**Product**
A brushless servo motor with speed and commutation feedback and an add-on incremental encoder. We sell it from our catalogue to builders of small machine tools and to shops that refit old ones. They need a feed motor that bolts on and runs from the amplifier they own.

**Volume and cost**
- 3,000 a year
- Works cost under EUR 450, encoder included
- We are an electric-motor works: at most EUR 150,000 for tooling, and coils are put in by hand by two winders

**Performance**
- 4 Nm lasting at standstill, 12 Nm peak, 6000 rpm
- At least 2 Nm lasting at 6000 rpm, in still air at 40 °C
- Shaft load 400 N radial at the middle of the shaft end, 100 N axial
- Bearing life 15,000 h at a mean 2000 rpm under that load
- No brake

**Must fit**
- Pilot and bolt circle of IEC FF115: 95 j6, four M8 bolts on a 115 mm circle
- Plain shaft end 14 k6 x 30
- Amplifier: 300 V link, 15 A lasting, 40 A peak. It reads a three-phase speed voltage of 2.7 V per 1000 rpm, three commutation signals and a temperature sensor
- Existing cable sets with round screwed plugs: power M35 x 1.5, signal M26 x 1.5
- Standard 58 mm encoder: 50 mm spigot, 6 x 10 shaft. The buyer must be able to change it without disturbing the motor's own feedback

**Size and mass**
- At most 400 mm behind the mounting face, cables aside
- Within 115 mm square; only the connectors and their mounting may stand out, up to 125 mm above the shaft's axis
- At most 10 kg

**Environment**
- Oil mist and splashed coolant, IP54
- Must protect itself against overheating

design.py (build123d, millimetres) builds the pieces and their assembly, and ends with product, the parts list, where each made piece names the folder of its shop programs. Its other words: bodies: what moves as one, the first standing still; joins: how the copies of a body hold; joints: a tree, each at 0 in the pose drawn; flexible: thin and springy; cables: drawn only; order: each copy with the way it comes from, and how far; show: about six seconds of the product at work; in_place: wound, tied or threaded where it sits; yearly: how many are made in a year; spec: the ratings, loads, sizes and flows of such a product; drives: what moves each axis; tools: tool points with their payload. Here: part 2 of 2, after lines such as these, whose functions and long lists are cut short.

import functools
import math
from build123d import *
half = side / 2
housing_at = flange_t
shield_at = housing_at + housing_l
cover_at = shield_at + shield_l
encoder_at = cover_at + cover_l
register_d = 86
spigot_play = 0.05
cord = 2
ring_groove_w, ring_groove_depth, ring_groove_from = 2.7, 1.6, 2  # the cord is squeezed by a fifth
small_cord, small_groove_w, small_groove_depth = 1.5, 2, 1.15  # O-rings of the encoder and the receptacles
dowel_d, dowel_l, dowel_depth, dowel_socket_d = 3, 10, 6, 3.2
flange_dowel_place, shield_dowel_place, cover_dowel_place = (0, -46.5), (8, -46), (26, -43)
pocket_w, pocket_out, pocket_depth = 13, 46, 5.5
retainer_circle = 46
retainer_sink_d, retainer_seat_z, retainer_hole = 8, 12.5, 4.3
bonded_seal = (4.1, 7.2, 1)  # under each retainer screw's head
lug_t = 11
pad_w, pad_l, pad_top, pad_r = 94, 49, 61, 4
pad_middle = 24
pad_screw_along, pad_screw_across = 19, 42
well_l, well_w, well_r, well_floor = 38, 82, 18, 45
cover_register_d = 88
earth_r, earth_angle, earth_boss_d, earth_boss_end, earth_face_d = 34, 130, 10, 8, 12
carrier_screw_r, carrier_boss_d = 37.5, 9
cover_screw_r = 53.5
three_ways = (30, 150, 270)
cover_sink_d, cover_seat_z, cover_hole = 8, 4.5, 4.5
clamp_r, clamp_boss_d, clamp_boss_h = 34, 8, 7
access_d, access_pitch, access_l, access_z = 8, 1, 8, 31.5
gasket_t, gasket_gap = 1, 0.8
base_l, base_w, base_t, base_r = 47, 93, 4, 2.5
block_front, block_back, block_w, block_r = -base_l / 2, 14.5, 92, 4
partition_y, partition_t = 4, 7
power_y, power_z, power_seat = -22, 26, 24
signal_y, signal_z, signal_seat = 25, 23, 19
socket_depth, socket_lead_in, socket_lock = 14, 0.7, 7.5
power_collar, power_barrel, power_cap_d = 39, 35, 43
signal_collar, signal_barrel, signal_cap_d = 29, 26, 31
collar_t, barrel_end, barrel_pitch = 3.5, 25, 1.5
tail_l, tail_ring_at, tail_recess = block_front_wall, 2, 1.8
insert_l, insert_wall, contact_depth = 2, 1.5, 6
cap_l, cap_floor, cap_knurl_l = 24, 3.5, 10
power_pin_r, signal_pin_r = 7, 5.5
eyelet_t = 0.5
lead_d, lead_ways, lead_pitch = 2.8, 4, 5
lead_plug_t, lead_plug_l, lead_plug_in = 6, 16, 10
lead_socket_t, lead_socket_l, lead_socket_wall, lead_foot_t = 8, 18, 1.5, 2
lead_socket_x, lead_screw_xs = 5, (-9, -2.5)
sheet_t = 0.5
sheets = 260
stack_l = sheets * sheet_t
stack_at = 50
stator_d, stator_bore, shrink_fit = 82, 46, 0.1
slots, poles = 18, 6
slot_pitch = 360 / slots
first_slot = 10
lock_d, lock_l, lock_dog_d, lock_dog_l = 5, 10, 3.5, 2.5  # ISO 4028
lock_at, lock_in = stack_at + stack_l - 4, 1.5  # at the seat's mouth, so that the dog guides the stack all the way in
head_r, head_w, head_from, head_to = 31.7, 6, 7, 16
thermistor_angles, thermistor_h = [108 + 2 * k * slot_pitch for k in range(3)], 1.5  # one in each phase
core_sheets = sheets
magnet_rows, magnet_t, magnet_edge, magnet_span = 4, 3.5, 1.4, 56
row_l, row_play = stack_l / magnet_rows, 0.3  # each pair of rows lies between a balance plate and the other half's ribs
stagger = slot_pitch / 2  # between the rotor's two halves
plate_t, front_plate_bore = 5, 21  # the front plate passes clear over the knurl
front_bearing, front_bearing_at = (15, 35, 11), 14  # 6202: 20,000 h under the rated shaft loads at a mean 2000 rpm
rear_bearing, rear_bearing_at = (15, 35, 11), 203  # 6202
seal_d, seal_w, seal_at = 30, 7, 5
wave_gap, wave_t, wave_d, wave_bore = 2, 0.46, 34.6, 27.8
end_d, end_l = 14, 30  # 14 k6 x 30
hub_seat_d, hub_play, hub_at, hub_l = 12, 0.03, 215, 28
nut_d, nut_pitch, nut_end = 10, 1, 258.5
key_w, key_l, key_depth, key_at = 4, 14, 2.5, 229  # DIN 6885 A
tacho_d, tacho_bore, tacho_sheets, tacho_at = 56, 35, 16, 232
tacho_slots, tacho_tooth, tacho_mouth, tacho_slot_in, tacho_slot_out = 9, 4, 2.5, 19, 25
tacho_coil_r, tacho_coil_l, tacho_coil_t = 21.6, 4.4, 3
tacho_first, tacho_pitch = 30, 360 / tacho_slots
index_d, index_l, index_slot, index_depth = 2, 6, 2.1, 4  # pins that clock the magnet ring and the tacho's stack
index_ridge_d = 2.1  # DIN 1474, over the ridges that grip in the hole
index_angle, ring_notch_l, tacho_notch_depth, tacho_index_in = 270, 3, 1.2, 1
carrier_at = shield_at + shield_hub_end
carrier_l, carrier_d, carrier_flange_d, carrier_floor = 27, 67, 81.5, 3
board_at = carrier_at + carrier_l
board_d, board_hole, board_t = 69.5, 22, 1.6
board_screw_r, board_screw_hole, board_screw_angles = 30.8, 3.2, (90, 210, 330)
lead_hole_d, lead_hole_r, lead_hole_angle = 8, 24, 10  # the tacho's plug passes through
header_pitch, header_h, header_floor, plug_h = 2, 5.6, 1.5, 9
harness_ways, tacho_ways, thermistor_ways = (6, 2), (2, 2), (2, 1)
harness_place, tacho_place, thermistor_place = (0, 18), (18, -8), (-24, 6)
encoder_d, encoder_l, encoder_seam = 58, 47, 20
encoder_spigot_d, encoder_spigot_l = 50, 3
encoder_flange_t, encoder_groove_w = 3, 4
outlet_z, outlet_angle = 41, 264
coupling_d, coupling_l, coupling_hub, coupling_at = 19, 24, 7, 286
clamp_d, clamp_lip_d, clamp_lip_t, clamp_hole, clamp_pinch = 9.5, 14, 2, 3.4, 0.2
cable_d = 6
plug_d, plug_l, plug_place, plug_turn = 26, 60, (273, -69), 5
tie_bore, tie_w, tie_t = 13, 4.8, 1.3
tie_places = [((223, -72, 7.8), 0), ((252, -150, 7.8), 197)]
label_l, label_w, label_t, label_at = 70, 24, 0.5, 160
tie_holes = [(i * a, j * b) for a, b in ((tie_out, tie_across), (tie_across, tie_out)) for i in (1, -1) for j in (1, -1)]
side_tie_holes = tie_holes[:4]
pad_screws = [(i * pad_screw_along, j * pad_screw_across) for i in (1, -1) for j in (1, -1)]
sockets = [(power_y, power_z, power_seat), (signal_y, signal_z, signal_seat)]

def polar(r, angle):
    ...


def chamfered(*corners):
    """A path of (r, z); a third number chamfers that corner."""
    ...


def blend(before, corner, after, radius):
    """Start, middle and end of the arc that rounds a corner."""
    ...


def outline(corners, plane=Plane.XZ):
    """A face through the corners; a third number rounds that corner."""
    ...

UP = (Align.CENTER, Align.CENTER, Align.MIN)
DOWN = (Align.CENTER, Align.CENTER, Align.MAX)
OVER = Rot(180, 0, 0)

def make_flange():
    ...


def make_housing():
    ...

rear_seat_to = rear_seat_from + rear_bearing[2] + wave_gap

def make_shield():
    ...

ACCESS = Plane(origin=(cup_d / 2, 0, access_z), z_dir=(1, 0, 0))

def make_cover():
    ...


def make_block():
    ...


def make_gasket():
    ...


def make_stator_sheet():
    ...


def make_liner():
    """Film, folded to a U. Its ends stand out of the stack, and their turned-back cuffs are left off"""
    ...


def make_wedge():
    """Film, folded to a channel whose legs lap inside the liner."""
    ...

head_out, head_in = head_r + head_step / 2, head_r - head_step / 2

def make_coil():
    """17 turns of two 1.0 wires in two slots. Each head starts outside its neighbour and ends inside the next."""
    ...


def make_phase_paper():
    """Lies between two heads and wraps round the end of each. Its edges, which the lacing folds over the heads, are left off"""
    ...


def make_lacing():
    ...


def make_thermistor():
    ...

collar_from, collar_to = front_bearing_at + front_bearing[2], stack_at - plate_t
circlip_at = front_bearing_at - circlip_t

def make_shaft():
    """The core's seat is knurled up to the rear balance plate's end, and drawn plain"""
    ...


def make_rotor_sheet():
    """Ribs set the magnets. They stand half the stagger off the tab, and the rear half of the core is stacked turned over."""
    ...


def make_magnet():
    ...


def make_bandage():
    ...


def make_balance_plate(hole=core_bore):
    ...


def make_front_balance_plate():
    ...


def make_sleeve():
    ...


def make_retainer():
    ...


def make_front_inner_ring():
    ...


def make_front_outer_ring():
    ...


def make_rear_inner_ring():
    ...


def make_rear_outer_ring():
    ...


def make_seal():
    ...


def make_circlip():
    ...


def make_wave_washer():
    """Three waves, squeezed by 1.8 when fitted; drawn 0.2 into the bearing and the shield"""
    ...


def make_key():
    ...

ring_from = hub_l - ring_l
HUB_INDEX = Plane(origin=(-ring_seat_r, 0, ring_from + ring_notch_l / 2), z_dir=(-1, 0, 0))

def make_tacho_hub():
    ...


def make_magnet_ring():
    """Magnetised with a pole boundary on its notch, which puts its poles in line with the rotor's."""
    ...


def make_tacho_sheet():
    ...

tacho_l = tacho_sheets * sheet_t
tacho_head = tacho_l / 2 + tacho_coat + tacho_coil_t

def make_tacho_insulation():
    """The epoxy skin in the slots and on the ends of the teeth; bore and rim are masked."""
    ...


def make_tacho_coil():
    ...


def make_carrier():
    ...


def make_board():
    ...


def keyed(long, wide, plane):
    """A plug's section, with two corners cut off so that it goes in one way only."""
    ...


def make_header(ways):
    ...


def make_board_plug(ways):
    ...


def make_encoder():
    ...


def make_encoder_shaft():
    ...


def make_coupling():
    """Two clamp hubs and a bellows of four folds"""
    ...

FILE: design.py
clamp_h = encoder_flange_t + clamp_lip_t
clamp_profile = chamfered((clamp_hole / 2, clamp_pinch), (clamp_d / 2, clamp_pinch, 0.3), (clamp_d / 2, encoder_flange_t), (clamp_lip_d / 2, encoder_flange_t), (clamp_lip_d / 2, clamp_h, 0.5), (clamp_hole / 2, clamp_h))


def make_clamp():
    with BuildPart() as clamp:
        revolve(outline(clamp_profile), Axis.Z)
    return clamp.part


def make_plug():
    """M23, twelve pins, with its coupling ring."""
    r = plug_d / 2
    with BuildPart() as plug:
        revolve(outline([(0, 0), (5.5, 0, 1), (5.5, 2), (r - 3, 2, 1), (r - 0.7, 7, 3), (r - 0.7, 39), (r - 1.6, 39), (r - 1.6, 40), (r, 40, 0.8), (r, plug_l, 3), (r - 3.2, plug_l), (r - 3.2, plug_l - 10), (0, plug_l - 10)]), Axis.Z)
        # Spanner flats on the gland, finger hollows on the ring
        with Locations((0, 0, 8)):
            with PolarLocations(r + 0.2, 4, 45):
                Box(4, plug_d, 8, mode=Mode.SUBTRACT)
        with Locations((0, 0, 50)):
            with PolarLocations(r + 9, 6):
                Sphere(10, mode=Mode.SUBTRACT)
        with Locations((0, 0, plug_l - 10)):
            with PolarLocations(6, 9), Locations((0, 0)):
                Cylinder(0.5, 7, align=UP)
            with PolarLocations(2.5, 3):
                Cylinder(0.5, 7, align=UP)
    return plug.part


def make_cable_tie():
    with BuildPart() as tie:
        Cylinder(tie_bore / 2 + tie_t, tie_w)
        Hole(tie_bore / 2)
        with PolarLocations(tie_bore / 2 + 2.8, 1, 50):
            Box(5, 7.5, tie_w + 2.6)
            Box(3, tie_t, tie_w, align=(Align.MIN, Align.CENTER, Align.CENTER), mode=Mode.SUBTRACT)
    return tie.part


# ---------------------------------------------------------------- Receptacles, caps and small parts

def make_receptacle(seat, collar, barrel, pins, pin_d):
    """z points out of the block. The crimp contacts snap into the insulator from behind, and lie deep in it."""
    mouth, floor, r, back = barrel / 2 - 2.5, 10, (seat - spigot_play) / 2, -tail_l - insert_l
    root, a, b = seat / 2 - small_groove_depth, -tail_ring_at, -tail_ring_at - small_groove_w
    with BuildPart() as receptacle:
        revolve(outline(chamfered((0, back), (r - insert_wall, back, 0.3), (r - insert_wall, -tail_l), (r, -tail_l, 0.5), (r, b), (root, b), (root, a), (r, a), (r, 0),
                                  (collar / 2, 0), (collar / 2, collar_t, 0.8), (barrel / 2, collar_t), (barrel / 2, barrel_end, 0.8), (mouth, barrel_end), (mouth, floor), (0, floor))), Axis.Z)
        with Locations((0, mouth, floor)):
            Box(2.4, 2.4, barrel_end - floor - 2, align=UP)
        with Locations(*[(x, y, floor) for x, y in pins]):
            Cylinder(pin_d / 2, 10, align=UP)
        with Locations(*[(x, y, back) for x, y in pins]):
            Cylinder(pin_d / 2 + 0.4, contact_depth, align=UP, mode=Mode.SUBTRACT)
        # The recess for the locking screw's dog lies opposite the key
        with Locations(Plane(origin=(0, tail_recess - seat / 2, -socket_lock), z_dir=(0, -1, 0))):
            Cylinder(lock_dog_d / 2 + 0.05, tail_recess + 1, align=UP, mode=Mode.SUBTRACT)
    return receptacle.part


def make_power_receptacle():
    return make_receptacle(power_seat, power_collar, power_barrel, [polar(power_pin_r, a) for a in range(0, 360, 60)], 2.4)


def make_signal_receptacle():
    return make_receptacle(signal_seat, signal_collar, signal_barrel, [polar(signal_pin_r, a) for a in range(10, 360, 40)] + [polar(2.2, a) for a in (90, 210, 330)], 1)


lead_plug_h = lead_ways * lead_pitch
lead_middle = -lead_socket_wall - lead_plug_h / 2
LEAD_PLUG = Plane(origin=(0, lead_socket_l / 2 - lead_plug_in, lead_middle), x_dir=(0, 0, 1), z_dir=(0, 1, 0))


def make_lead_socket():
    """Hangs by its foot from z = 0, its mouth toward +y"""
    holes = [(x - lead_socket_x, 0) for x in lead_screw_xs]
    with BuildPart() as socket:
        Box(lead_socket_t, lead_socket_l, lead_plug_h + 2 * lead_socket_wall, align=DOWN)
        with BuildSketch():
            SlotCenterPoint((holes[0][0] / 2, 0), holes[0], partition_t)
            with Locations(*holes):
                Circle(1.6, mode=Mode.SUBTRACT)
        extrude(amount=-lead_foot_t)
        extrude(keyed(lead_plug_h, lead_plug_t, LEAD_PLUG), lead_plug_in, mode=Mode.SUBTRACT)
    return socket.part


def make_lead_plug():
    """Flat enough to pass the shield's window with its leads"""
    with BuildPart() as plug:
        extrude(keyed(lead_plug_h, lead_plug_t, Plane.XY), lead_plug_l)
    return plug.part


def make_cap(d, barrel, skirt, knurls):
    """The floor's inside lies at z = 0."""
    r, rim, band = d / 2, cap_floor - cap_l, cap_floor - cap_knurl_l
    with BuildPart() as cap:
        revolve(outline(chamfered((1.5, cap_floor), (r, cap_floor, 1.2), (r, band), (skirt / 2, band - 0.5), (skirt / 2, rim, 0.6), (barrel / 2, rim, 0.6), (barrel / 2, 0), (1.5, 0))), Axis.Z)
        if knurls:
            with BuildSketch(Plane.XY.offset(band - 1)):
                with PolarLocations(r + 0.1, knurls):
                    Rectangle(0.7, 0.7, rotation=45)
            extrude(amount=cap_knurl_l + 1, mode=Mode.SUBTRACT)
    return cap.part


def make_power_cap():
    return make_cap(power_cap_d, power_barrel, power_cap_d - 2, 90)


def make_signal_cap():
    return make_cap(signal_cap_d, signal_barrel, signal_cap_d - 0.6, 0)


def make_terminal(hole, ring, t, tail, barrel):
    """A crimp ring terminal, its barrel along +x."""
    with BuildPart() as terminal:
        with BuildSketch():
            Circle(ring / 2)
            Rectangle(tail, barrel * 0.8, align=(Align.MIN, Align.CENTER))
            Circle(hole / 2, mode=Mode.SUBTRACT)
        extrude(amount=t)
        with Locations(Plane(origin=(tail, 0, barrel / 2 + 0.1), z_dir=(1, 0, 0))):
            Cylinder(barrel / 2, 5, align=DOWN)
    return terminal.part


eyelet_tail, eyelet_barrel, lug_tail, lug_barrel, lug_t_sheet = 13, 2.6, 11, 4, 0.8
earth_washer = (4.3, 8, 0.5)  # its teeth are left off


def make_eyelet():
    return make_terminal(3.2, 7, eyelet_t, eyelet_tail, eyelet_barrel)


def make_earth_lug():
    return make_terminal(4.3, 8, lug_t_sheet, lug_tail, lug_barrel)


def make_rivet():
    grip = cap_floor + eyelet_t
    with BuildPart() as rivet:
        revolve(outline([(0, 1.8), (2.65, 1.8, 1.7), (2.65, 0), (1.5, 0), (1.5, -grip), (2.65, -grip), (2.65, -grip - 1.8, 1.7), (0, -grip - 1.8)]), Axis.Z)
    return rivet.part


def make_rating_plate():
    with BuildPart() as plate:
        with BuildSketch():
            RectangleRounded(label_l, label_w, 2)
        extrude(amount=label_t)
    return plate.part


def make_cap_screw(d, length, knurls=0):
    head, key = {3: (5.5, 2.5), 4: (7, 3), 5: (8.5, 4)}[d]
    with BuildPart() as screw:
        revolve(outline(chamfered((0, d), (head / 2, d, d / 12), (head / 2, 0), (d / 2, 0), (d / 2, -length, 0.12 * d), (0, -length))), Axis.Z)
        with BuildSketch(Plane.XY.offset(d)):
            RegularPolygon(key / 2, 6, major_radius=False)
        extrude(amount=-0.55 * d, mode=Mode.SUBTRACT)
        if knurls:
            with BuildSketch(Plane.XY.offset(d)):
                with PolarLocations(head / 2, knurls):
                    Rectangle(0.25, 0.25, rotation=45)
            extrude(amount=-0.8 * d, mode=Mode.SUBTRACT)
    return screw.part


def make_pan_screw(d, length):
    head, high = {3: (5.6, 2.4), 4: (8, 3.1)}[d]
    with BuildPart() as screw:
        revolve(outline([(0, high), (head / 2, high, 0.55 * high), (head / 2, 0), (d / 2, 0), (d / 2, 0.12 * d - length), (0.38 * d, -length), (0, -length)]), Axis.Z)
        with Locations((0, 0, high)):
            Box(d, d / 4, high / 2, align=DOWN, mode=Mode.SUBTRACT)
            Box(d / 4, d, high / 2, align=DOWN, mode=Mode.SUBTRACT)
    return screw.part


def make_access_plug():
    """Its 1 : 16 taper wedges and seals in the hole; drawn straight"""
    with BuildPart() as plug:
        revolve(outline(chamfered((0, 0), (access_d / 2, 0, 0.6), (access_d / 2, -access_l, 0.7), (0, -access_l))), Axis.Z)
        with BuildSketch():
            RegularPolygon(2, 6, major_radius=False)
        extrude(amount=-4, mode=Mode.SUBTRACT)
    return plug.part


def make_dog_screw():
    """The dog's tip lies at z = 0."""
    r, dog = lock_d / 2, lock_dog_d / 2
    with BuildPart() as screw:
        revolve(outline(chamfered((0, 0), (dog, 0, 0.3), (dog, lock_dog_l), (r, lock_dog_l, 0.5), (r, lock_l, 0.4), (0, lock_l))), Axis.Z)
        with BuildSketch(Plane.XY.offset(lock_l)):
            RegularPolygon(1.25, 6, major_radius=False)
        extrude(amount=-3, mode=Mode.SUBTRACT)
    return screw.part


def make_washer(hole, d, t):
    with BuildPart() as washer:
        Cylinder(d / 2, t, align=UP)
        Hole(hole / 2)
    return washer.part


def make_nut():
    """Self-locking, with a nylon ring in its crown."""
    flats, hexagon, high = 16, 8.4, 11.4
    with BuildPart() as nut:
        with BuildSketch():
            RegularPolygon(flats / 2, 6, major_radius=False)
        extrude(amount=high)
        revolve(outline([(nut_d / 2, 0), (flats / 2, 0), (9.3, 1), (9.3, hexagon - 1), (flats / 2, hexagon), (7.5, hexagon), (7.5, high, 1.1), (nut_d / 2, high)]), Axis.Z, mode=Mode.INTERSECT)
    return nut.part


def make_dowel(d, length):
    with BuildPart() as dowel:
        Cylinder(d / 2, length, align=UP)
        chamfer(edges().filter_by(GeomType.CIRCLE), 0.3)
    return dowel.part


def make_index_pin():
    """Goes in with its grooved half first. The three ridges are drawn as one cone"""
    r, middle = index_d / 2, index_l / 2
    with BuildPart() as pin:
        revolve(outline(chamfered((0, 0), (r, 0, 0.3), (index_ridge_d / 2, middle), (r, middle), (r, index_l, 0.3), (0, index_l))), Axis.Z)
    return pin.part


def make_o_ring(inside, thick):
    with BuildPart() as ring:
        Torus((inside + thick) / 2, thick / 2)
    return ring.part


# ---------------------------------------------------------------- Places

MOTOR = Plane(origin=(0, 0, half), x_dir=(0, 1, 0), z_dir=(1, 0, 0)).location
block_y = pad_top + gasket_gap
block_at = shield_at + pad_middle
BLOCK = Pos(block_at, 0, half + block_y)
POWER, SIGNAL = (BLOCK * Plane(origin=(block_front, y, z), x_dir=(0, -1, 0), z_dir=(-1, 0, 0)).location for y, z, _ in sockets)
LEAD_SOCKET = BLOCK * Pos(lead_socket_x, partition_y, 0)
EYELET = Pos(0, 0, barrel_end + cap_floor) * Rot(0, 0, -105)
ring_middle = ring_groove_from + ring_groove_w / 2
rear_head = stack_at + stack_l + head_to
head_middles = [stack_at + stack_l / 2 + way * (stack_l + head_from + head_to) / 2 for way in (-1, 1)]
magnet_angles = [k * 360 / poles + (stagger if row < magnet_rows / 2 else -stagger) / 2 for row in range(magnet_rows) for k in range(poles)]
earth_at = shield_at + earth_boss_end + earth_washer[2]
board_top = board_at + board_t


def on_axis(z, angle=0, r=0):
    return MOTOR * Rot(0, 0, angle) * Pos(r, 0, z)


def beside(x, y, z):
    return MOTOR * Pos(x, y, z)


if __name__ == "__main__":
    stator_sheet, rotor_sheet, tacho_sheet = make_stator_sheet(), make_rotor_sheet(), make_tacho_sheet()
    liner, wedge, coil, lacing, magnet, tacho_coil = make_liner(), make_wedge(), make_coil(), make_lacing(), make_magnet(), make_tacho_coil()
    paper, thermistor, clamp, o_ring = make_phase_paper(), make_thermistor(), make_clamp(), make_o_ring(register_d - 2 * ring_groove_depth, cord)
    dowel, index_pin, dog_screw, lock_washer = make_dowel(dowel_d, dowel_l), make_index_pin(), make_dog_screw(), make_washer(*earth_washer)
    housing_screw, retainer_screw, cover_screw, small_screw = make_cap_screw(5, 20, 30), make_cap_screw(4, 20), make_cap_screw(4, 12), make_cap_screw(3, 10)
    block_screw, board_screw, small_washer = make_pan_screw(4, 12), make_pan_screw(3, 8), make_washer(3.2, 7, 0.5)
    eyelet, rivet, cable_tie, screw_seal = make_eyelet(), make_rivet(), make_cable_tie(), make_washer(*bonded_seal)
    slot_angles = [first_slot + k * slot_pitch for k in range(slots)]
    assembly = Compound(children=[
        on_axis(housing_at) * make_housing(),  # Housing-1
        on_axis(0) * make_flange(),  # Flange-1
        on_axis(shield_at) * make_shield(),  # Rear shield-1
        on_axis(cover_at) * make_cover(),  # Rear cover-1
        BLOCK * make_block(),  # Connector block-1
        BLOCK * Pos(0, 0, -(gasket_gap + gasket_t) / 2) * make_gasket(),  # Gasket-1
        *[on_axis(stack_at + k * sheet_t, first_slot) * stator_sheet for k in range(sheets)],  # Stator sheet
        *[on_axis(stack_at, a) * liner for a in slot_angles],  # Slot liner
        *[on_axis(stack_at, a) * wedge for a in slot_angles],  # Slot wedge
        *[on_axis(stack_at + stack_l / 2, a) * coil for a in slot_angles[::2]],  # Coil
        *[on_axis(z, a) * paper for z in head_middles for a in slot_angles[::2]],  # Phase paper
        *[on_axis(z, a + slot_pitch / 2, head_r) * lacing for z in head_middles for a in slot_angles[::2]],  # Lacing
        *[on_axis(rear_head, a, head_out) * thermistor for a in thermistor_angles],  # Thermistor
        on_axis(lock_at, 0, stator_d / 2 - lock_in) * Rot(0, 90, 0) * dog_screw,  # Stator screw-1
        on_axis(0) * make_shaft(),  # Shaft-1
        *[on_axis(stack_at + k * sheet_t) * rotor_sheet for k in range(core_sheets // 2)],  # Rotor sheet
        *[on_axis(stack_at + (k + 1) * sheet_t) * Rot(0, 180, 0) * rotor_sheet for k in range(core_sheets // 2, core_sheets)],  # Rotor sheet
        *[on_axis(stack_at + row_play / 2 + k // poles * row_l, a) * magnet for k, a in enumerate(magnet_angles)],  # Magnet
        on_axis(collar_to) * make_front_balance_plate(),  # Front balance plate-1
        on_axis(stack_at + stack_l) * make_balance_plate(),  # Balance plate-1
        on_axis(stack_at - plate_t / 2) * make_bandage(),  # Bandage-1
        on_axis(0) * make_sleeve(),  # Seal sleeve-1
        on_axis(circlip_at) * make_circlip(),  # Circlip-1
        on_axis(front_bearing_at) * make_front_inner_ring(),  # Front inner ring-1
        on_axis(front_bearing_at) * make_front_outer_ring(),  # Front outer ring-1
        on_axis(rear_bearing_at) * make_rear_inner_ring(),  # Rear inner ring-1
        on_axis(rear_bearing_at) * make_rear_outer_ring(),  # Rear outer ring-1
        on_axis(collar_from) * make_retainer(),  # Bearing retainer-1
        *[on_axis(retainer_seat_z, a, retainer_circle / 2) * OVER * screw_seal for a in range(0, 360, 90)],  # Screw seal
        *[on_axis(retainer_seat_z - bonded_seal[2], a, retainer_circle / 2) * OVER * retainer_screw for a in range(0, 360, 90)],  # Retainer screw
        on_axis(seal_at) * make_seal(),  # Shaft seal-1
        on_axis(shield_at + rear_seat_to - wave_gap / 2) * make_wave_washer(),  # Wave washer-1
        *[on_axis(z) * o_ring for z in (housing_at + ring_middle, shield_at - ring_middle)],  # Housing O-ring
        on_axis(cover_at - ring_middle) * make_o_ring(cover_register_d - 2 * ring_groove_depth, cord),  # Cover O-ring-1
        on_axis(encoder_at - small_groove_depth / 2) * make_o_ring(encoder_spigot_d, small_cord),  # Encoder O-ring-1
        *[beside(*place, z - dowel_l / 2) * dowel for place, z in ((flange_dowel_place, housing_at), (shield_dowel_place, shield_at), (cover_dowel_place, cover_at))],  # Dowel
        *[beside(x, y, pocket_depth) * OVER * housing_screw for x, y in tie_holes],  # Housing screw
        *[beside(x, y, shield_at + lug_t) * housing_screw for x, y in side_tie_holes],  # Housing screw
        *[on_axis(cover_at + cover_seat_z, a, cover_screw_r) * cover_screw for a in range(45, 360, 90)],  # Cover screw
        on_axis(earth_at, earth_angle, earth_r) * Rot(0, 0, 90 - earth_angle) * make_earth_lug(),  # Earth lug-1
        *[on_axis(z, earth_angle, earth_r) * lock_washer for z in (shield_at + earth_boss_end, earth_at + lug_t_sheet)],  # Earth washer
        on_axis(earth_at + lug_t_sheet + earth_washer[2], earth_angle, earth_r) * make_pan_screw(4, 10),  # Earth screw-1
        on_axis(key_at, 90, hub_seat_d / 2 - key_depth) * Rot(0, 90, 0) * make_key(),  # Key-1
        on_axis(hub_at, 90) * make_tacho_hub(),  # Tacho hub-1
        on_axis(hub_at + ring_from, index_angle) * make_magnet_ring(),  # Magnet ring-1
        on_axis(hub_at, 90) * HUB_INDEX.location * Pos(0, 0, -index_depth) * index_pin,  # Index pin-1
        on_axis(tacho_at + tacho_l / 2, index_angle, tacho_d / 2 - tacho_index_in) * Rot(0, 90, 0) * index_pin,  # Index pin-2
        on_axis(hub_at + hub_l) * make_washer(10.5, 20, 2),  # Hub washer-1
        on_axis(hub_at + hub_l + 2) * make_nut(),  # Hub nut-1
        on_axis(carrier_at) * make_carrier(),  # Tacho carrier-1
        *[on_axis(tacho_at + k * sheet_t, tacho_first) * tacho_sheet for k in range(tacho_sheets)],  # Tacho sheet
        on_axis(tacho_at, tacho_first) * make_tacho_insulation(),  # Tacho insulation-1
        *[on_axis(tacho_at + tacho_l / 2, tacho_first + k * tacho_pitch, tacho_coil_r) * tacho_coil for k in range(tacho_slots)],  # Tacho coil
        *[on_axis(carrier_at + carrier_floor, a, carrier_screw_r) * small_washer for a in three_ways],  # Carrier washer
        *[on_axis(carrier_at + carrier_floor + 0.5, a, carrier_screw_r) * small_screw for a in three_ways],  # Carrier screw
        on_axis(board_at) * make_board(),  # Feedback board-1
        beside(*harness_place, board_top) * make_header(harness_ways),  # Board socket-1
        beside(*harness_place, board_top + header_floor) * make_board_plug(harness_ways),  # Board plug-1
        beside(*tacho_place, board_top) * make_header(tacho_ways),  # Tacho socket-1
        beside(*tacho_place, board_top + header_floor) * make_board_plug(tacho_ways),  # Tacho plug-1
        beside(*thermistor_place, board_top) * make_header(thermistor_ways),  # Thermistor socket-1
        beside(*thermistor_place, board_top + header_floor) * make_board_plug(thermistor_ways),  # Thermistor plug-1
        *[on_axis(board_top, a, board_screw_r) * board_screw for a in board_screw_angles],  # Board screw
        on_axis(coupling_at) * make_coupling(),  # Coupling-1
        on_axis(encoder_at) * make_encoder(),  # Encoder-1
        on_axis(encoder_at) * make_encoder_shaft(),  # Encoder shaft-1
        *[on_axis(encoder_at, a, clamp_r) * clamp for a in three_ways],  # Encoder clamp
        *[on_axis(encoder_at + clamp_h, a, clamp_r) * small_screw for a in three_ways],  # Clamp screw
        on_axis(cover_at) * ACCESS.location * Pos(0, 0, -1) * make_access_plug(),  # Access plug-1
        *[BLOCK * Pos(x, y, base_t) * block_screw for x, y in pad_screws],  # Block screw
        POWER * make_power_receptacle(),  # Power receptacle-1
        SIGNAL * make_signal_receptacle(),  # Signal receptacle-1
        POWER * Pos(0, 0, -tail_ring_at - small_groove_w / 2) * make_o_ring(power_seat - 2 * small_groove_depth, small_cord),  # Power O-ring-1
        SIGNAL * Pos(0, 0, -tail_ring_at - small_groove_w / 2) * make_o_ring(signal_seat - 2 * small_groove_depth, small_cord),  # Signal O-ring-1
        *[BLOCK * Pos(block_front + socket_lock, y, z - d / 2 + tail_recess) * OVER * dog_screw for y, z, d in sockets],  # Receptacle screw
        LEAD_SOCKET * make_lead_socket(),  # Lead socket-1
        LEAD_SOCKET * LEAD_PLUG.location * make_lead_plug(),  # Lead plug-1
        *[BLOCK * Pos(x, partition_y, -lead_foot_t) * OVER * board_screw for x in lead_screw_xs],  # Socket screw
        POWER * Pos(0, 0, barrel_end) * make_power_cap(),  # Power cap-1
        SIGNAL * Pos(0, 0, barrel_end) * make_signal_cap(),  # Signal cap-1
        *[place * EYELET * eyelet for place in (POWER, SIGNAL)],  # Tether eyelet
        *[place * EYELET * Pos(0, 0, eyelet_t) * rivet for place in (POWER, SIGNAL)],  # Cap rivet
        on_axis(label_at, 0, half) * Rot(0, 90, 0) * make_rating_plate(),  # Rating plate-1
        Pos(*plug_place, plug_d / 2) * Rot(0, 0, plug_turn) * Rot(0, 90, 0) * make_plug(),  # Encoder plug-1
        *[Pos(*place) * Rot(0, 0, turn) * Rot(90, 0, 0) * Rot(0, 90, 0) * cable_tie for place, turn in tie_places],  # Cable tie
    ])


def copies(name, count):
    return [f"{name}-{k + 1}" for k in range(count)]


def chain(names, how):
    return [[a, b, how] for a, b in zip(names, names[1:])]


def spot(x, y, z):
    """A point of the motor's frame in the product's."""
    return Vector(z, x, half + y)


def cable(d, finish, corners):
    """Straight runs between the corners, bent to just over three diameters."""
    through = [(corners[0], corners[1] - corners[0])]
    for before, corner, after in zip(corners, corners[1:], corners[2:]):
        start, middle, end = blend(before, corner, after, 3.2 * d)
        through += [(start, corner - before), (middle, end - start), (end, after - corner)]
    through.append((corners[-1], corners[-1] - corners[-2]))
    return {"d": d, "finish": finish, "through": [["frame", list(p), list(way.normalized())] for p, way in through]}


def slack(d, finish, points, first, last):
    """A cable that lies in free curves."""
    points = [Vector(p) for p in points]
    ways = [Vector(first), *[(b - p).normalized() + (p - a).normalized() for a, p, b in zip(points, points[1:], points[2:])], Vector(last)]
    return {"d": d, "finish": finish, "through": [["frame", list(p), list(way.normalized())] for p, way in zip(points, ways)]}


def contact(place, r, angle, deep=contact_depth):
    return (place * Pos(*polar(r, angle), deep - tail_l - insert_l)).position


def lead_way(k):
    """Where the k-th contacts of the lead plug and its socket meet, counted from below."""
    return (LEAD_SOCKET * LEAD_PLUG.location * Pos((k - (lead_ways - 1) / 2) * lead_pitch, 0, 0)).position


def to_lead_plug(k, colour, *first):
    """Up into the pad's well, and round in a loop over its floor that lets the block be lifted by 40."""
    end, level = lead_way(k), loop_z + k * loop_pitch
    loop = [Vector(rise_at, first[-1].Y + 4, level), Vector(rise_at, loop_y, level), Vector(end.X, loop_y, level)]
    return cable(lead_d, colour, [*first, *loop, end + Vector(0, lead_plug_l + lead_straight, 0), end])


def pigtail(k, colour, angle):
    """From a contact of the power receptacle down to the lead socket."""
    start, end = contact(POWER, power_pin_r, angle), lead_way(k)
    return cable(lead_d, colour, [start, Vector(end.X, start.Y, start.Z), Vector(end.X, start.Y, end.Z), end])


def header_pin(place, x=0, y=0):
    """The foot of a header's pin, where a lead's crimp contact ends."""
    return spot(place[0] + x, place[1] + y, board_top + header_floor)


def thermistor_link(first, last):
    """The wire from one bead to the next, over the rear head."""
    angles = [first + 3 + k * (last - first - 6) / 4 for k in range(5)]
    return cable(0.8, "white plastic", [spot(*polar(head_out, a), rear_head + thermistor_h - 0.5) for a in angles])


def tacho_link(first, last, level):
    """The wire from one tacho coil on to another, round the front heads."""
    head = tacho_at + tacho_l / 2 - tacho_head
    angles = [tacho_first + k * tacho_pitch / 2 for k in range(2 * first, 2 * last + 1)]
    run = [spot(*polar(tacho_coil_r, a), head - 1.5 - level / 2) for a in angles]
    return cable(0.3, "copper", [spot(*polar(tacho_coil_r, angles[0]), head), *run, spot(*polar(tacho_coil_r, angles[-1]), head)])


def tacho_lead(coil, level, turn, way):
    """From a tacho coil round the rear heads, through the board's hole and into the tacho's plug."""
    r, z, first, last = tacho_d / 2 - 1.5, tacho_at + tacho_l + 0.9 + 0.8 * level, tacho_first + coil * tacho_pitch, lead_hole_angle + turn
    steps = round(abs(last - first) / 12)
    run = [spot(*polar(r, first + k * (last - first) / steps), z) for k in range(steps + 1)]
    end = header_pin(tacho_place, *way)
    top = board_top + plug_h + 3 + (turn + 4.5) / 3
    return cable(0.6, "copper", [spot(*polar(tacho_coil_r + tacho_coil_l / 2, first), z), *run, Vector(top, run[-1].Y, run[-1].Z), Vector(top, end.Y, end.Z), end])


def eyelet_end(place):
    return (place * EYELET * Pos(eyelet_tail, 0, eyelet_barrel / 2 + 0.1)).position


def put(names, way, travel, **more):
    return {"put": names if isinstance(names, list) else [names], "from": list(way), "travel": travel, **more}


def stacked(names, way=(1, 0, 0)):
    return [{"put": names[:1]}] + [put(name, way, 1) for name in names[1:]]


def outward(angle):
    return (0, *polar(1, angle))


FRONT, REAR, TOP, BELOW = (-1, 0, 0), (1, 0, 0), (0, 0, 1), (0, 0, -1)
stator_sheets, rotor_sheets, tacho_stack = copies("Stator sheet", sheets), copies("Rotor sheet", core_sheets), copies("Tacho sheet", tacho_sheets)
liners, wedges, coils, lacings = copies("Slot liner", slots), copies("Slot wedge", slots), copies("Coil", slots // 2), copies("Lacing", slots)
magnets, tacho_coils, housing_screws = copies("Magnet", poles * magnet_rows), copies("Tacho coil", tacho_slots), copies("Housing screw", 12)
phase_starts = [spot(*polar(r, a), rear_head) for r, a in ((head_in, 70), (head_r, 80), (head_r + 1.5, 93))]
papers, thermistors = copies("Phase paper", slots), copies("Thermistor", 3)
earth_start = spot(*polar(earth_r, earth_angle), earth_at + lug_barrel / 2 + 0.1) + Vector(0, 0, lug_tail)
rise_at, loop_y, rise_ys = shield_at + 10.5, 37, (7.5, 2.5, -2.5)
loop_z, loop_pitch, lead_straight = half + well_floor + 4, 3, 2
lead_colours = ("black plastic", "blue plastic", "red plastic", "#9bbf2a plastic")
harness_start, harness_end = contact(SIGNAL, 0, 0, 0), header_pin(harness_place)
thermistor_start, thermistor_end = spot(*polar(head_out - 1, thermistor_angles[0]), rear_head + thermistor_h), header_pin(thermistor_place)
thermistor_turn_at, harness_turn_at = board_top + plug_h + 7, board_top + plug_h + 12
tether_end = (BLOCK * Pos(-pad_screw_along - 4, pad_screw_across, base_t + 1)).position
outlet = spot(*polar(encoder_d / 2 + 1, outlet_angle), encoder_at + outlet_z)

cable_turns = [(356, -11, 10), (353, -26, 5), (348, -48, 3), (343, -73, 3), (333, -97, 3), (314, -121, 3), (286, -141, 3), (253, -153, 6), (228, -154, 3), (204, -145, 3), (187, -128, 3), (182, -109, 3),
               (188, -89, 3), (204, -76, 3), (223, -72, 4), (247, -77, 3), (267, -90, 3), (279, -109, 3), (275, -131, 3), (251, -147, 6), (230, -145, 3), (212, -134, 3), (202, -116, 3),
               (200, -98, 5), (207, -82, 9), (223, -75, 10), (247, -77, 9), (266, -88, 9), (275, -106, 9), (272, -131, 10), (252, -150, 11), (228, -153, 9), (205, -144, 9), (189, -127, 9),
               (184, -108, 9), (189, -88, 9), (203, -74, 9), (223, -69, 10), (250, -69, 12)]

aluminium_casting = {"material": "aluminium A356", "finish": "black paint"}
electrical_steel = {"material": "electrical steel M400-50A", "finish": "grey steel"}
bearing_name = "ball bearing 6202-2Z C3, 15 x 35 x 11"
encoder_name = "incremental encoder 58 mm, synchro flange, 2500 lines, TTL, 5 V 0.12 A"
lead_connector = "4 ways, 5 mm pitch, keyed and latched, crimp contacts for 2.5 mm2, 600 V 20 A, 35 A for 30 s, 150 C"
set_screw = {"bought": "dog-point set screw ISO 4028 M5 x 10", "material": "alloy steel 42CrMo4", "finish": "blackened steel", "grams": 1.1,
             "threads": [{"male": True, "d": lock_d, "pitch": 0.8, "from": [0, 0, lock_l], "to": [0, 0, lock_dog_l]}]}


def board_connector(kind, ways, grams):
    return {"bought": f"Harwin Datamate L-Tek {kind}, {ways[0] * ways[1]} ways, 2 mm pitch, keyed and latched, 3 A, 125 C", "finish": "black plastic", "grams": grams}


def shell_threads(barrel):
    return [{"male": True, "d": barrel, "pitch": barrel_pitch, "from": [0, 0, barrel_end], "to": [0, 0, collar_t]}]


def cap_threads(barrel):
    return [{"male": False, "d": barrel, "pitch": barrel_pitch, "from": [0, 0, cap_floor - cap_l], "to": [0, 0, 0]}]


product = {
    "name": "Brushless servo motor with tachogenerator and encoder",
    "yearly": 3000,
    "pieces": {
        "Housing": {"folder": "housing", "material": "aluminium 6063-T6", "finish": "black paint"},
        "Flange": {"folder": "flange", **aluminium_casting, "finish": "aluminium"},  # the turned face is bare, but the edge is painted black
        "Rear shield": {"folder": "rear_shield", **aluminium_casting},
        "Rear cover": {"folder": "rear_cover", **aluminium_casting},
        "Connector block": {"folder": "connector_block", **aluminium_casting},
        "Gasket": {"folder": "gasket", "material": "rubber NBR", "finish": "black rubber"},
        "Stator sheet": {"folder": "stator_sheet", **electrical_steel},
        "Slot liner": {"folder": "slot_liner", "material": "PET", "finish": "white plastic"},
        "Slot wedge": {"folder": "slot_wedge", "material": "PET", "finish": "white plastic", "flexible": True},
        "Shaft": {"folder": "shaft", "material": "alloy steel 42CrMo4", "finish": "polished steel"},
        "Rotor sheet": {"folder": "rotor_sheet", **electrical_steel},
        "Front balance plate": {"folder": "front_balance_plate", "material": "aluminium 6061-T6", "finish": "aluminium"},
        "Balance plate": {"folder": "balance_plate", "material": "aluminium 6061-T6", "finish": "aluminium"},
        "Seal sleeve": {"folder": "seal_sleeve", "material": "bearing steel 100Cr6", "finish": "polished steel"},
        "Bearing retainer": {"folder": "bearing_retainer", "material": "free-cutting steel 11SMnPb30", "finish": "zinc steel"},
        "Tacho hub": {"folder": "tacho_hub", "material": "free-cutting steel 11SMnPb30", "finish": "steel"},
        "Tacho carrier": {"folder": "tacho_carrier", "material": "aluminium 6061-T6", "finish": "aluminium"},
        "Tacho sheet": {"folder": "tacho_sheet", **electrical_steel},
        "Feedback board": {"folder": "feedback_board", "material": "FR4", "finish": "green"},
        "Encoder clamp": {"folder": "encoder_clamp", "material": "free-cutting steel 11SMnPb30", "finish": "blackened steel"},
        "Rating plate": {"folder": "rating_plate", "material": "aluminium 5052-H32", "finish": "aluminium"},
        # Wire and tape are bought by the reel, and wound by the maker
        "Coil": {"bought": "enamelled copper wire 2 x 1.0 mm, class 180, 17 turns of the motor winding, 300 V 11 A", "material": "copper", "finish": "copper", "grams": 96},
        "Tacho coil": {"bought": "enamelled copper wire 0.3 mm, class 180, 67 turns of the tacho winding", "material": "copper", "finish": "copper", "grams": 2},
        "Lacing": {"bought": "polyester lacing tape 2.5 x 0.3", "material": "PET", "finish": "white fabric", "grams": 0.05, "flexible": True},
        "Phase paper": {"bought": "aramid insulating paper 0.25, class 180, from the reel", "finish": "#e8dcae fabric", "grams": 0.04, "flexible": True},
        "Tacho insulation": {"bought": "epoxy resin powder for slot insulation, class 155, 0.25 thick as coated", "finish": "#3f7f5f plastic", "grams": 1},
        "Thermistor": {"bought": "PTC thermistor 130 C, one bead of a triplet DIN 44082, insulated for 2.5 kV", "finish": "blue plastic", "grams": 0.05},
        "Magnet": {"bought": "Sm2Co17 arc magnet 19 x 3.5 x 32.2", "finish": "nickel", "grams": 14.6},
        "Bandage": {"bought": "glass banding tape with epoxy resin, 0.5 thick as wound", "finish": "#d9d2a8 plastic", "grams": 17},
        "Magnet ring": {"bought": "bonded Sm2Co17 magnet ring 34 x 25 x 14, six poles, with index notch, 150 C", "finish": "dark grey paint", "grams": 39},
        "Front inner ring": {"bought": bearing_name, "finish": "steel", "grams": 13},
        "Front outer ring": {"bought": bearing_name, "finish": "steel", "grams": 32},
        "Rear inner ring": {"bought": bearing_name, "finish": "steel", "grams": 13},
        "Rear outer ring": {"bought": bearing_name, "finish": "steel", "grams": 32},
        "Shaft seal": {"bought": "radial shaft seal 20 x 30 x 7 FKM, DIN 3760", "material": "rubber FKM", "finish": "#3a2a20 rubber", "grams": 5},
        "Circlip": {"bought": "circlip DIN 471 15 x 1", "material": "spring steel", "finish": "blackened steel", "grams": 0.7, "flexible": True},
        "Wave washer": {"bought": "wave spring for a 35 bearing bore, 34.6 x 27.8 x 0.46, free height 3.8, 90 N at 2", "material": "spring steel", "finish": "blackened steel", "grams": 1.2, "flexible": True},
        "Key": {"bought": "parallel key DIN 6885 A 4 x 4 x 14", "material": "steel C45", "finish": "steel", "grams": 1.7},
        "Housing O-ring": {"bought": "ORING 82x2"},
        "Cover O-ring": {"bought": "ORING 84x2"},
        "Encoder O-ring": {"bought": "ORING 50x1.5"},
        "Power O-ring": {"bought": "ORING 21.5x1.5"},
        "Signal O-ring": {"bought": "ORING 16.5x1.5"},
        "Screw seal": {"bought": "bonded seal U 4.1 x 7.2 x 1, steel with a nitrile lip", "finish": "zinc steel", "grams": 0.2},
        "Dowel": {"bought": "ISO2338 3x10"},
        "Index pin": {"bought": "grooved pin DIN 1474 2 x 6", "material": "free-cutting steel 11SMnPb30", "finish": "steel", "grams": 0.15},
        "Housing screw": {"bought": "ISO4762 M5x20", "finish": "blackened steel"},
        "Retainer screw": {"bought": "ISO4762 M4x20", "finish": "blackened steel"},
        "Cover screw": {"bought": "ISO4762 M4x12", "finish": "blackened steel"},
        "Carrier screw": {"bought": "ISO4762 M3x10"},
        "Clamp screw": {"bought": "ISO4762 M3x10", "finish": "blackened steel"},
        "Block screw": {"bought": "ISO7045 M4x12", "finish": "blackened steel"},
        "Earth screw": {"bought": "ISO7045 M4x10"},
        "Board screw": {"bought": "ISO7045 M3x8"},
        "Socket screw": {"bought": "ISO7045 M3x8"},
        "Stator screw": {**set_screw},
        "Receptacle screw": {**set_screw},
        "Access plug": {"bought": "taper screw plug DIN 906 M8 x 1, sealant-coated", "material": "free-cutting steel 11SMnPb30", "finish": "blackened steel", "grams": 2.6,
                        "threads": [{"male": True, "d": access_d, "pitch": access_pitch, "from": [0, 0, 0], "to": [0, 0, -access_l]}]},
        "Earth washer": {"bought": "serrated lock washer DIN 6798 A 4.3", "material": "spring steel", "finish": "zinc steel", "grams": 0.15},
        "Carrier washer": {"bought": "ISO7089 M3"},
        "Hub washer": {"bought": "ISO7089 M10"},
        "Hub nut": {"bought": "ISO10511 M10x1"},
        "Cap rivet": {"bought": "RIVET 3x4", "finish": "blackened steel"},
        "Earth lug": {"bought": "crimp ring terminal M4, 2.5 mm2", "material": "copper", "finish": "tin", "grams": 0.9},
        "Tether eyelet": {"bought": "crimp ring eyelet M3", "material": "brass C260", "finish": "brass", "grams": 0.4},
        "Board socket": board_connector("header", harness_ways, 0.9),
        "Board plug": board_connector("crimp plug", harness_ways, 0.9),
        "Tacho socket": board_connector("header", tacho_ways, 0.4),
        "Tacho plug": board_connector("crimp plug", tacho_ways, 0.3),
        "Thermistor socket": board_connector("header", thermistor_ways, 0.3),
        "Thermistor plug": board_connector("crimp plug", thermistor_ways, 0.2),
        "Lead socket": {"bought": f"socket with fixing foot, {lead_connector}", "finish": "white plastic", "grams": 6},
        "Lead plug": {"bought": f"plug, {lead_connector}", "finish": "white plastic", "grams": 4},
        "Power receptacle": {"bought": "round power receptacle, push-in spigot 24, 6 crimp contacts sunk in the insulator, earth pin bonded to the shell, 600 V 35 A, IP67", "finish": "black paint", "grams": 60, "threads": shell_threads(power_barrel)},
        "Signal receptacle": {"bought": "round signal receptacle, push-in spigot 19, 12 crimp contacts sunk in the insulator, 60 V 5 A, IP67", "finish": "black paint", "grams": 33, "threads": shell_threads(signal_barrel)},
        "Power cap": {"bought": "knurled dust cap for the power receptacle, M35 x 1.5", "finish": "#26272a paint", "grams": 32, "threads": cap_threads(power_barrel)},
        "Signal cap": {"bought": "dust cap for the signal receptacle, M26 x 1.5", "finish": "#26272a paint", "grams": 17, "threads": cap_threads(signal_barrel)},
        "Coupling": {"bought": "bellows coupling 19 x 24 with clamp hubs, bores 6 and 6", "finish": "stainless steel", "grams": 12},
        "Encoder": {"bought": encoder_name, "finish": "aluminium", "grams": 240},
        "Encoder shaft": {"bought": encoder_name, "finish": "stainless steel", "grams": 6},
        "Encoder plug": {"bought": "M23 cable plug, 12 pins, plastic-jacketed", "finish": "black plastic", "grams": 55},
        "Cable tie": {"bought": "cable tie 4.8 mm", "material": "PA6", "finish": "black plastic", "grams": 0.6, "flexible": True},
    },
    "bodies": {
        "frame": ["Housing-1"],
        "rotor": ["Shaft-1", *rotor_sheets, *magnets, "Front balance plate-1", "Balance plate-1", "Bandage-1", "Seal sleeve-1", "Circlip-1", "Front inner ring-1", "Rear inner ring-1",
                  "Key-1", "Tacho hub-1", "Index pin-1", "Magnet ring-1", "Hub washer-1", "Hub nut-1", "Coupling-1", "Encoder shaft-1"],
    },
    "joins": [
        # All sheets are cut from strip with a bonding varnish, and each stack is baked on its mandrel.
        *chain(stator_sheets, "glue"), *chain(rotor_sheets, "glue"), *chain(tacho_stack, "glue"),
        *[[name, "Housing-1", "press"] for name in (stator_sheets[0], stator_sheets[sheets // 2], stator_sheets[-1])],
        *[[name, "Shaft-1", "press"] for name in (rotor_sheets[0], rotor_sheets[core_sheets // 2], rotor_sheets[-1])],
        *[[name, stator_sheets[0], "glue"] for name in liners],
        *[[name, part[(2 * k + span) % slots], "glue"] for k, name in enumerate(coils) for span in (0, 3) for part in (liners, wedges)],
        *[[name, coils[k % len(coils)], "tie"] for k, name in enumerate(lacings)],
        *[[name, coils[k % len(coils)], "glue"] for k, name in enumerate(papers)],
        *[[name, coil, "glue"] for name, coil in zip(thermistors, coils[2:])],
        # Each magnet is glued to all the sheets under it
        *[[name, rotor_sheets[k // poles * core_sheets // magnet_rows + 2], "glue"] for k, name in enumerate(magnets)],
        ["Bandage-1", "Front balance plate-1", "glue"], ["Bandage-1", "Balance plate-1", "glue"],
        *[[name, "Shaft-1", "press"] for name in ("Front balance plate-1", "Balance plate-1", "Seal sleeve-1", "Front inner ring-1", "Rear inner ring-1", "Key-1")],
        ["Circlip-1", "Shaft-1", "snap"], ["Shaft seal-1", "Flange-1", "press"],
        ["Dowel-1", "Housing-1", "press"], ["Dowel-2", "Housing-1", "press"], ["Dowel-3", "Rear shield-1", "press"],
        ["Index pin-1", "Tacho hub-1", "press"], ["Index pin-2", "Tacho carrier-1", "press"],
        # The tacho's stack is glued in over its whole length, and its insulation is fused to all its sheets
        ["Magnet ring-1", "Tacho hub-1", "glue"], [tacho_stack[0], "Tacho carrier-1", "glue"], ["Tacho insulation-1", tacho_stack[0], "glue"],
        *[[name, "Tacho insulation-1", "glue"] for name in tacho_coils],
        *[[f"{name} socket-1", "Feedback board-1", "solder"] for name in ("Board", "Tacho", "Thermistor")],
        # The plugs are pushed in by hand; their latches are left off
        *[[f"{name} plug-1", f"{name} socket-1", "press"] for name in ("Board", "Tacho", "Thermistor", "Lead")],
        ["Coupling-1", "Shaft-1", "clamp"], ["Coupling-1", "Encoder shaft-1", "clamp"],
        ["Cap rivet-1", "Power cap-1", "stake"], ["Cap rivet-2", "Signal cap-1", "stake"],
        ["Rating plate-1", "Housing-1", "glue"],
    ],
    "joints": [{"name": "shaft", "type": "hinge", "on": "frame", "moves": "rotor", "at": [0, 0, half], "axis": [1, 0, 0]}],
    # 51 turns a phase in 0.58 T give 0.35 Nm/A: 4 Nm at 11.5 A, 12 Nm at 34 A, and 220 V at 6000 rpm
    # The rating is that at standstill. Iron and friction take 120 W at 6000 rpm, so in still air of 40 C the lasting torque falls to 2.5 Nm there
    "drives": [{"joint": "shaft", "by": ["Coil-1", "Magnet-1"], "rated": 4, "peak": 12, "speed": 36000, "brake": False}],
    "tools": [{"on": "Shaft-1", "at": [-end_l / 2, 0, half], "payload_kg": 40}],
    # Supply rails, all from the cabinet:
    #   300 V link of the servo amplifier, 11.5 A, 34 A peak: power receptacle, three 2.5 mm2 pigtails, lead plug, coils 1, 2 and 3 of the star;
    #     earth by the plug's fourth way to its own screw
    #   5 V 30 mA from the amplifier: signal receptacle, twelve-core harness, feedback board with its three Hall latches
    #   5 V 0.12 A from the machine control: M23 plug, 6 mm cable, encoder
    # The tacho's ring is weakened on test until it gives 2.7 V per 1000 rpm, and loses 0.035 % a kelvin; its four leads plug into the board and leave by the harness.
    # The three thermistors in series go the same way and trip the amplifier, which also has the fuses and the current limit.
    # There is no brake, fan or stop button on the motor.
    # Each lead is drawn on to the tip of its crimp contact
    # The wires from coil to coil and the star point lie sleeved within the laced rear head, and the harness and the thermistors' pair are each drawn as one strand
    "cables": [
        *[to_lead_plug(k, lead_colours[k], start, Vector(rise_at, y, start.Z)) for k, (start, y) in enumerate(zip(phase_starts, rise_ys))],
        to_lead_plug(3, lead_colours[3], earth_start),
        *[pigtail(k, colour, -60 * k) for k, colour in enumerate(lead_colours)],
        *[thermistor_link(a, b) for a, b in zip(thermistor_angles, thermistor_angles[1:])],
        cable(1.5, "white plastic", [thermistor_start, Vector(rise_at - 1, thermistor_start.Y, thermistor_start.Z), spot(-15, 41, rise_at), spot(-17, 32, thermistor_turn_at), spot(*thermistor_place, thermistor_turn_at), thermistor_end]),
        cable(3.5, "grey plastic", [harness_start, harness_start + Vector(18, 0, 0), spot(26, 28, harness_start.X + 18), spot(26, 28, harness_turn_at), spot(*harness_place, harness_turn_at), harness_end]),
        # Every third tacho coil in series, the star point, and the four leads
        *[tacho_link(first, first + 3, first % 3) for first in range(6)], tacho_link(0, 1, 3), tacho_link(1, 2, 3),
        tacho_lead(-1, 2, -4.5, (1, 1)), tacho_lead(-2, 1, -1.5, (1, -1)), tacho_lead(-3, 0, 1.5, (-1, 1)), tacho_lead(0, 1, 4.5, (-1, -1)),
        slack(cable_d, "#2b2b2b rubber", [outlet, *cable_turns, (*plug_place, plug_d / 2)], outward(outlet_angle), (*polar(1, plug_turn), 0)),
        # The caps' tethers; their loops under a block screw's head are left off
        slack(1.2, "black fabric", [eyelet_end(POWER), (175, -13, 112), (178, -3, 102), (183, 11, 101), (168, 15, 101), (152, 20, 101), (150, 30, 101), (170, 36, 102), (192, 40, 110), tether_end], (0, 0.25, -1), (1, 0, 0.3)),
        slack(1.2, "black fabric", [eyelet_end(SIGNAL), (172, 32, 111), (160, 32, 102), (138, 28, 101), (122, 31, 101), (124, 39, 101), (150, 39, 101), (175, 42, 107), (194, 43, 114), tether_end], (0, 0.25, -1), (1, 0, 0.2)),
    ],
    # Screws go in with medium threadlocker, but the earth screw dry; those of the retainer take 1.2 Nm, the hub nut 8 Nm. O-rings are greased
    # The coils are wound on a form and drawn into the slots with their wedges; the laced stator is dipped in resin and baked
    # The housing is heated to 200 C with its screw in place, and the stack, wetted with a heat-conducting retaining compound, slides in along the dog
    # The receptacles are wired on the bench and pushed in without turning; the pigtails' contacts then snap into the lead socket
    # The lead plug goes through the shield's window, and into its socket while the block is held 40 above the pad
    "order": [
        {"group": "stator", "steps": [
            *stacked(stator_sheets), put(liners, REAR, 140),
            *[{"put": [name], "in_place": "wound"} for name in coils], {"put": wedges, "in_place": "threaded"},
            put(papers[:slots // 2], FRONT, 12), put(papers[slots // 2:], REAR, 12), {"put": lacings, "in_place": "tied"}, put(thermistors, REAR, 10)]},
        {"group": "rotor core", "steps": stacked(rotor_sheets)},
        {"group": "rotor", "steps": [
            {"put": ["Shaft-1"]}, put("Front balance plate-1", REAR, 260), put("@rotor core", REAR, 255), put("Balance plate-1", REAR, 125),
            *[put(name, outward(angle), 8) for name, angle in zip(magnets, magnet_angles)],
            {"put": ["Bandage-1"], "in_place": "wound"},
            put(["Rear inner ring-1", "Rear outer ring-1"], REAR, 100), put("Key-1", TOP, 10), put("Bearing retainer-1", FRONT, 70),
            put(["Front inner ring-1", "Front outer ring-1"], FRONT, 65), put("Circlip-1", FRONT, 50), put("Seal sleeve-1", FRONT, 50),
            put("Flange-1", FRONT, 65), put(copies("Screw seal", 4), FRONT, 20), put(copies("Retainer screw", 4), FRONT, 40), put("Shaft seal-1", FRONT, 50), put("Housing O-ring-1", REAR, 290)]},
        {"group": "shield", "steps": [{"put": ["Rear shield-1"]}, put("Housing O-ring-2", FRONT, 15), put("Wave washer-1", FRONT, 25), put("Dowel-3", REAR, 15)]},
        {"group": "tacho stator", "steps": [*stacked(tacho_stack), {"put": ["Tacho insulation-1"], "in_place": "poured"}, *[{"put": [name], "in_place": "wound"} for name in tacho_coils]]},
        {"group": "tacho", "steps": [{"put": ["Tacho carrier-1"]}, put("Index pin-2", outward(index_angle), 15), put("@tacho stator", REAR, 25)]},
        {"group": "tacho rotor", "steps": [{"put": ["Tacho hub-1"]}, put("Index pin-1", outward(index_angle), 10), put("Magnet ring-1", REAR, 20)]},
        {"group": "board", "steps": [{"put": ["Feedback board-1"]}, put(["Board socket-1", "Tacho socket-1", "Thermistor socket-1"], REAR, 10)]},
        *[{"group": f"{name.lower()} receptacle", "steps": [{"put": [f"{name} receptacle-1"]}, put(f"{name} O-ring-1", REAR, 15)]} for name in ("Power", "Signal")],
        {"group": "block", "steps": [
            {"put": ["Connector block-1"]}, put("@power receptacle", FRONT, 20), put("@signal receptacle", FRONT, 20), put(copies("Receptacle screw", 2), BELOW, 20),
            put("Lead socket-1", BELOW, 10), put(copies("Socket screw", 2), BELOW, 30), put("Lead plug-1", (0, 1, 0), 15)]},
        {"group": "cover", "steps": [{"put": ["Rear cover-1"]}, put("Cover O-ring-1", FRONT, 15)]},
        *[{"group": f"{name.lower()} cap", "steps": [{"put": [f"{name} cap-1"]}, put(f"Tether eyelet-{k}", FRONT, 10), put(f"Cap rivet-{k}", FRONT, 10)]} for k, name in ((1, "Power"), (2, "Signal"))],
        {"put": ["Housing-1"]}, put("Stator screw-1", outward(0), 15), put("@stator", REAR, 180), put("Dowel-1", FRONT, 15), put("Dowel-2", REAR, 15),
        put("@rotor", FRONT, 290), put(housing_screws[:8], FRONT, 30),
        put("@shield", REAR, 105), put(housing_screws[8:], REAR, 85),
        put("Earth washer-1", REAR, 65), {"put": ["Earth lug-1"], "path": [[8, 0, 0], [0, 0, 45]]}, put("Earth washer-2", REAR, 65), put("Earth screw-1", REAR, 75),
        put("@tacho", REAR, 85), put(copies("Carrier washer", 3), REAR, 60), put(copies("Carrier screw", 3), REAR, 70),
        put("@tacho rotor", REAR, 85), put("Hub washer-1", REAR, 60), put("Hub nut-1", REAR, 60),
        put("@board", REAR, 55), put(copies("Board screw", 3), REAR, 40), put(["Tacho plug-1", "Thermistor plug-1"], REAR, 30),
        put("Gasket-1", TOP, 10), put("@block", TOP, 40), put(copies("Block screw", 4), TOP, 55), put("Board plug-1", REAR, 30),
        put("Coupling-1", REAR, 15), put("@cover", REAR, 45), put(copies("Cover screw", 4), REAR, 50),
        put("Encoder O-ring-1", REAR, 10), put(["Encoder-1", "Encoder shaft-1"], REAR, 20),
        *[put(f"Encoder clamp-{k + 1}", outward(a), 20) for k, a in enumerate(three_ways)], put(copies("Clamp screw", 3), REAR, 55),
        put("Access plug-1", (0, 1, 0), 15), put("Rating plate-1", (0, 1, 0), 10), put("@power cap", FRONT, 25), put("@signal cap", FRONT, 25),
        put("Encoder plug-1", TOP, 30), {"put": copies("Cable tie", 2), "in_place": "tied"},
    ],
    "show": [{"move": {"shaft": 540}, "seconds": 1.5}, {"move": {"shaft": -180}, "seconds": 1.5}, {"move": {"shaft": 1980}, "seconds": 3, "steady": True}],
    "spec": {
        "grams": 9000,
        "volts": 300, "ip": 54,
        "mates": [["Flange-1", "PCD 115"]],
        "loads": [{"on": "Shaft-1", "newtons": 400, "way": [0, 0, -1], "at": [-end_l / 2, 0, half]}, {"on": "Shaft-1", "newtons": 100, "way": [1, 0, 0], "at": [-end_l, 0, half]}],
    },
}
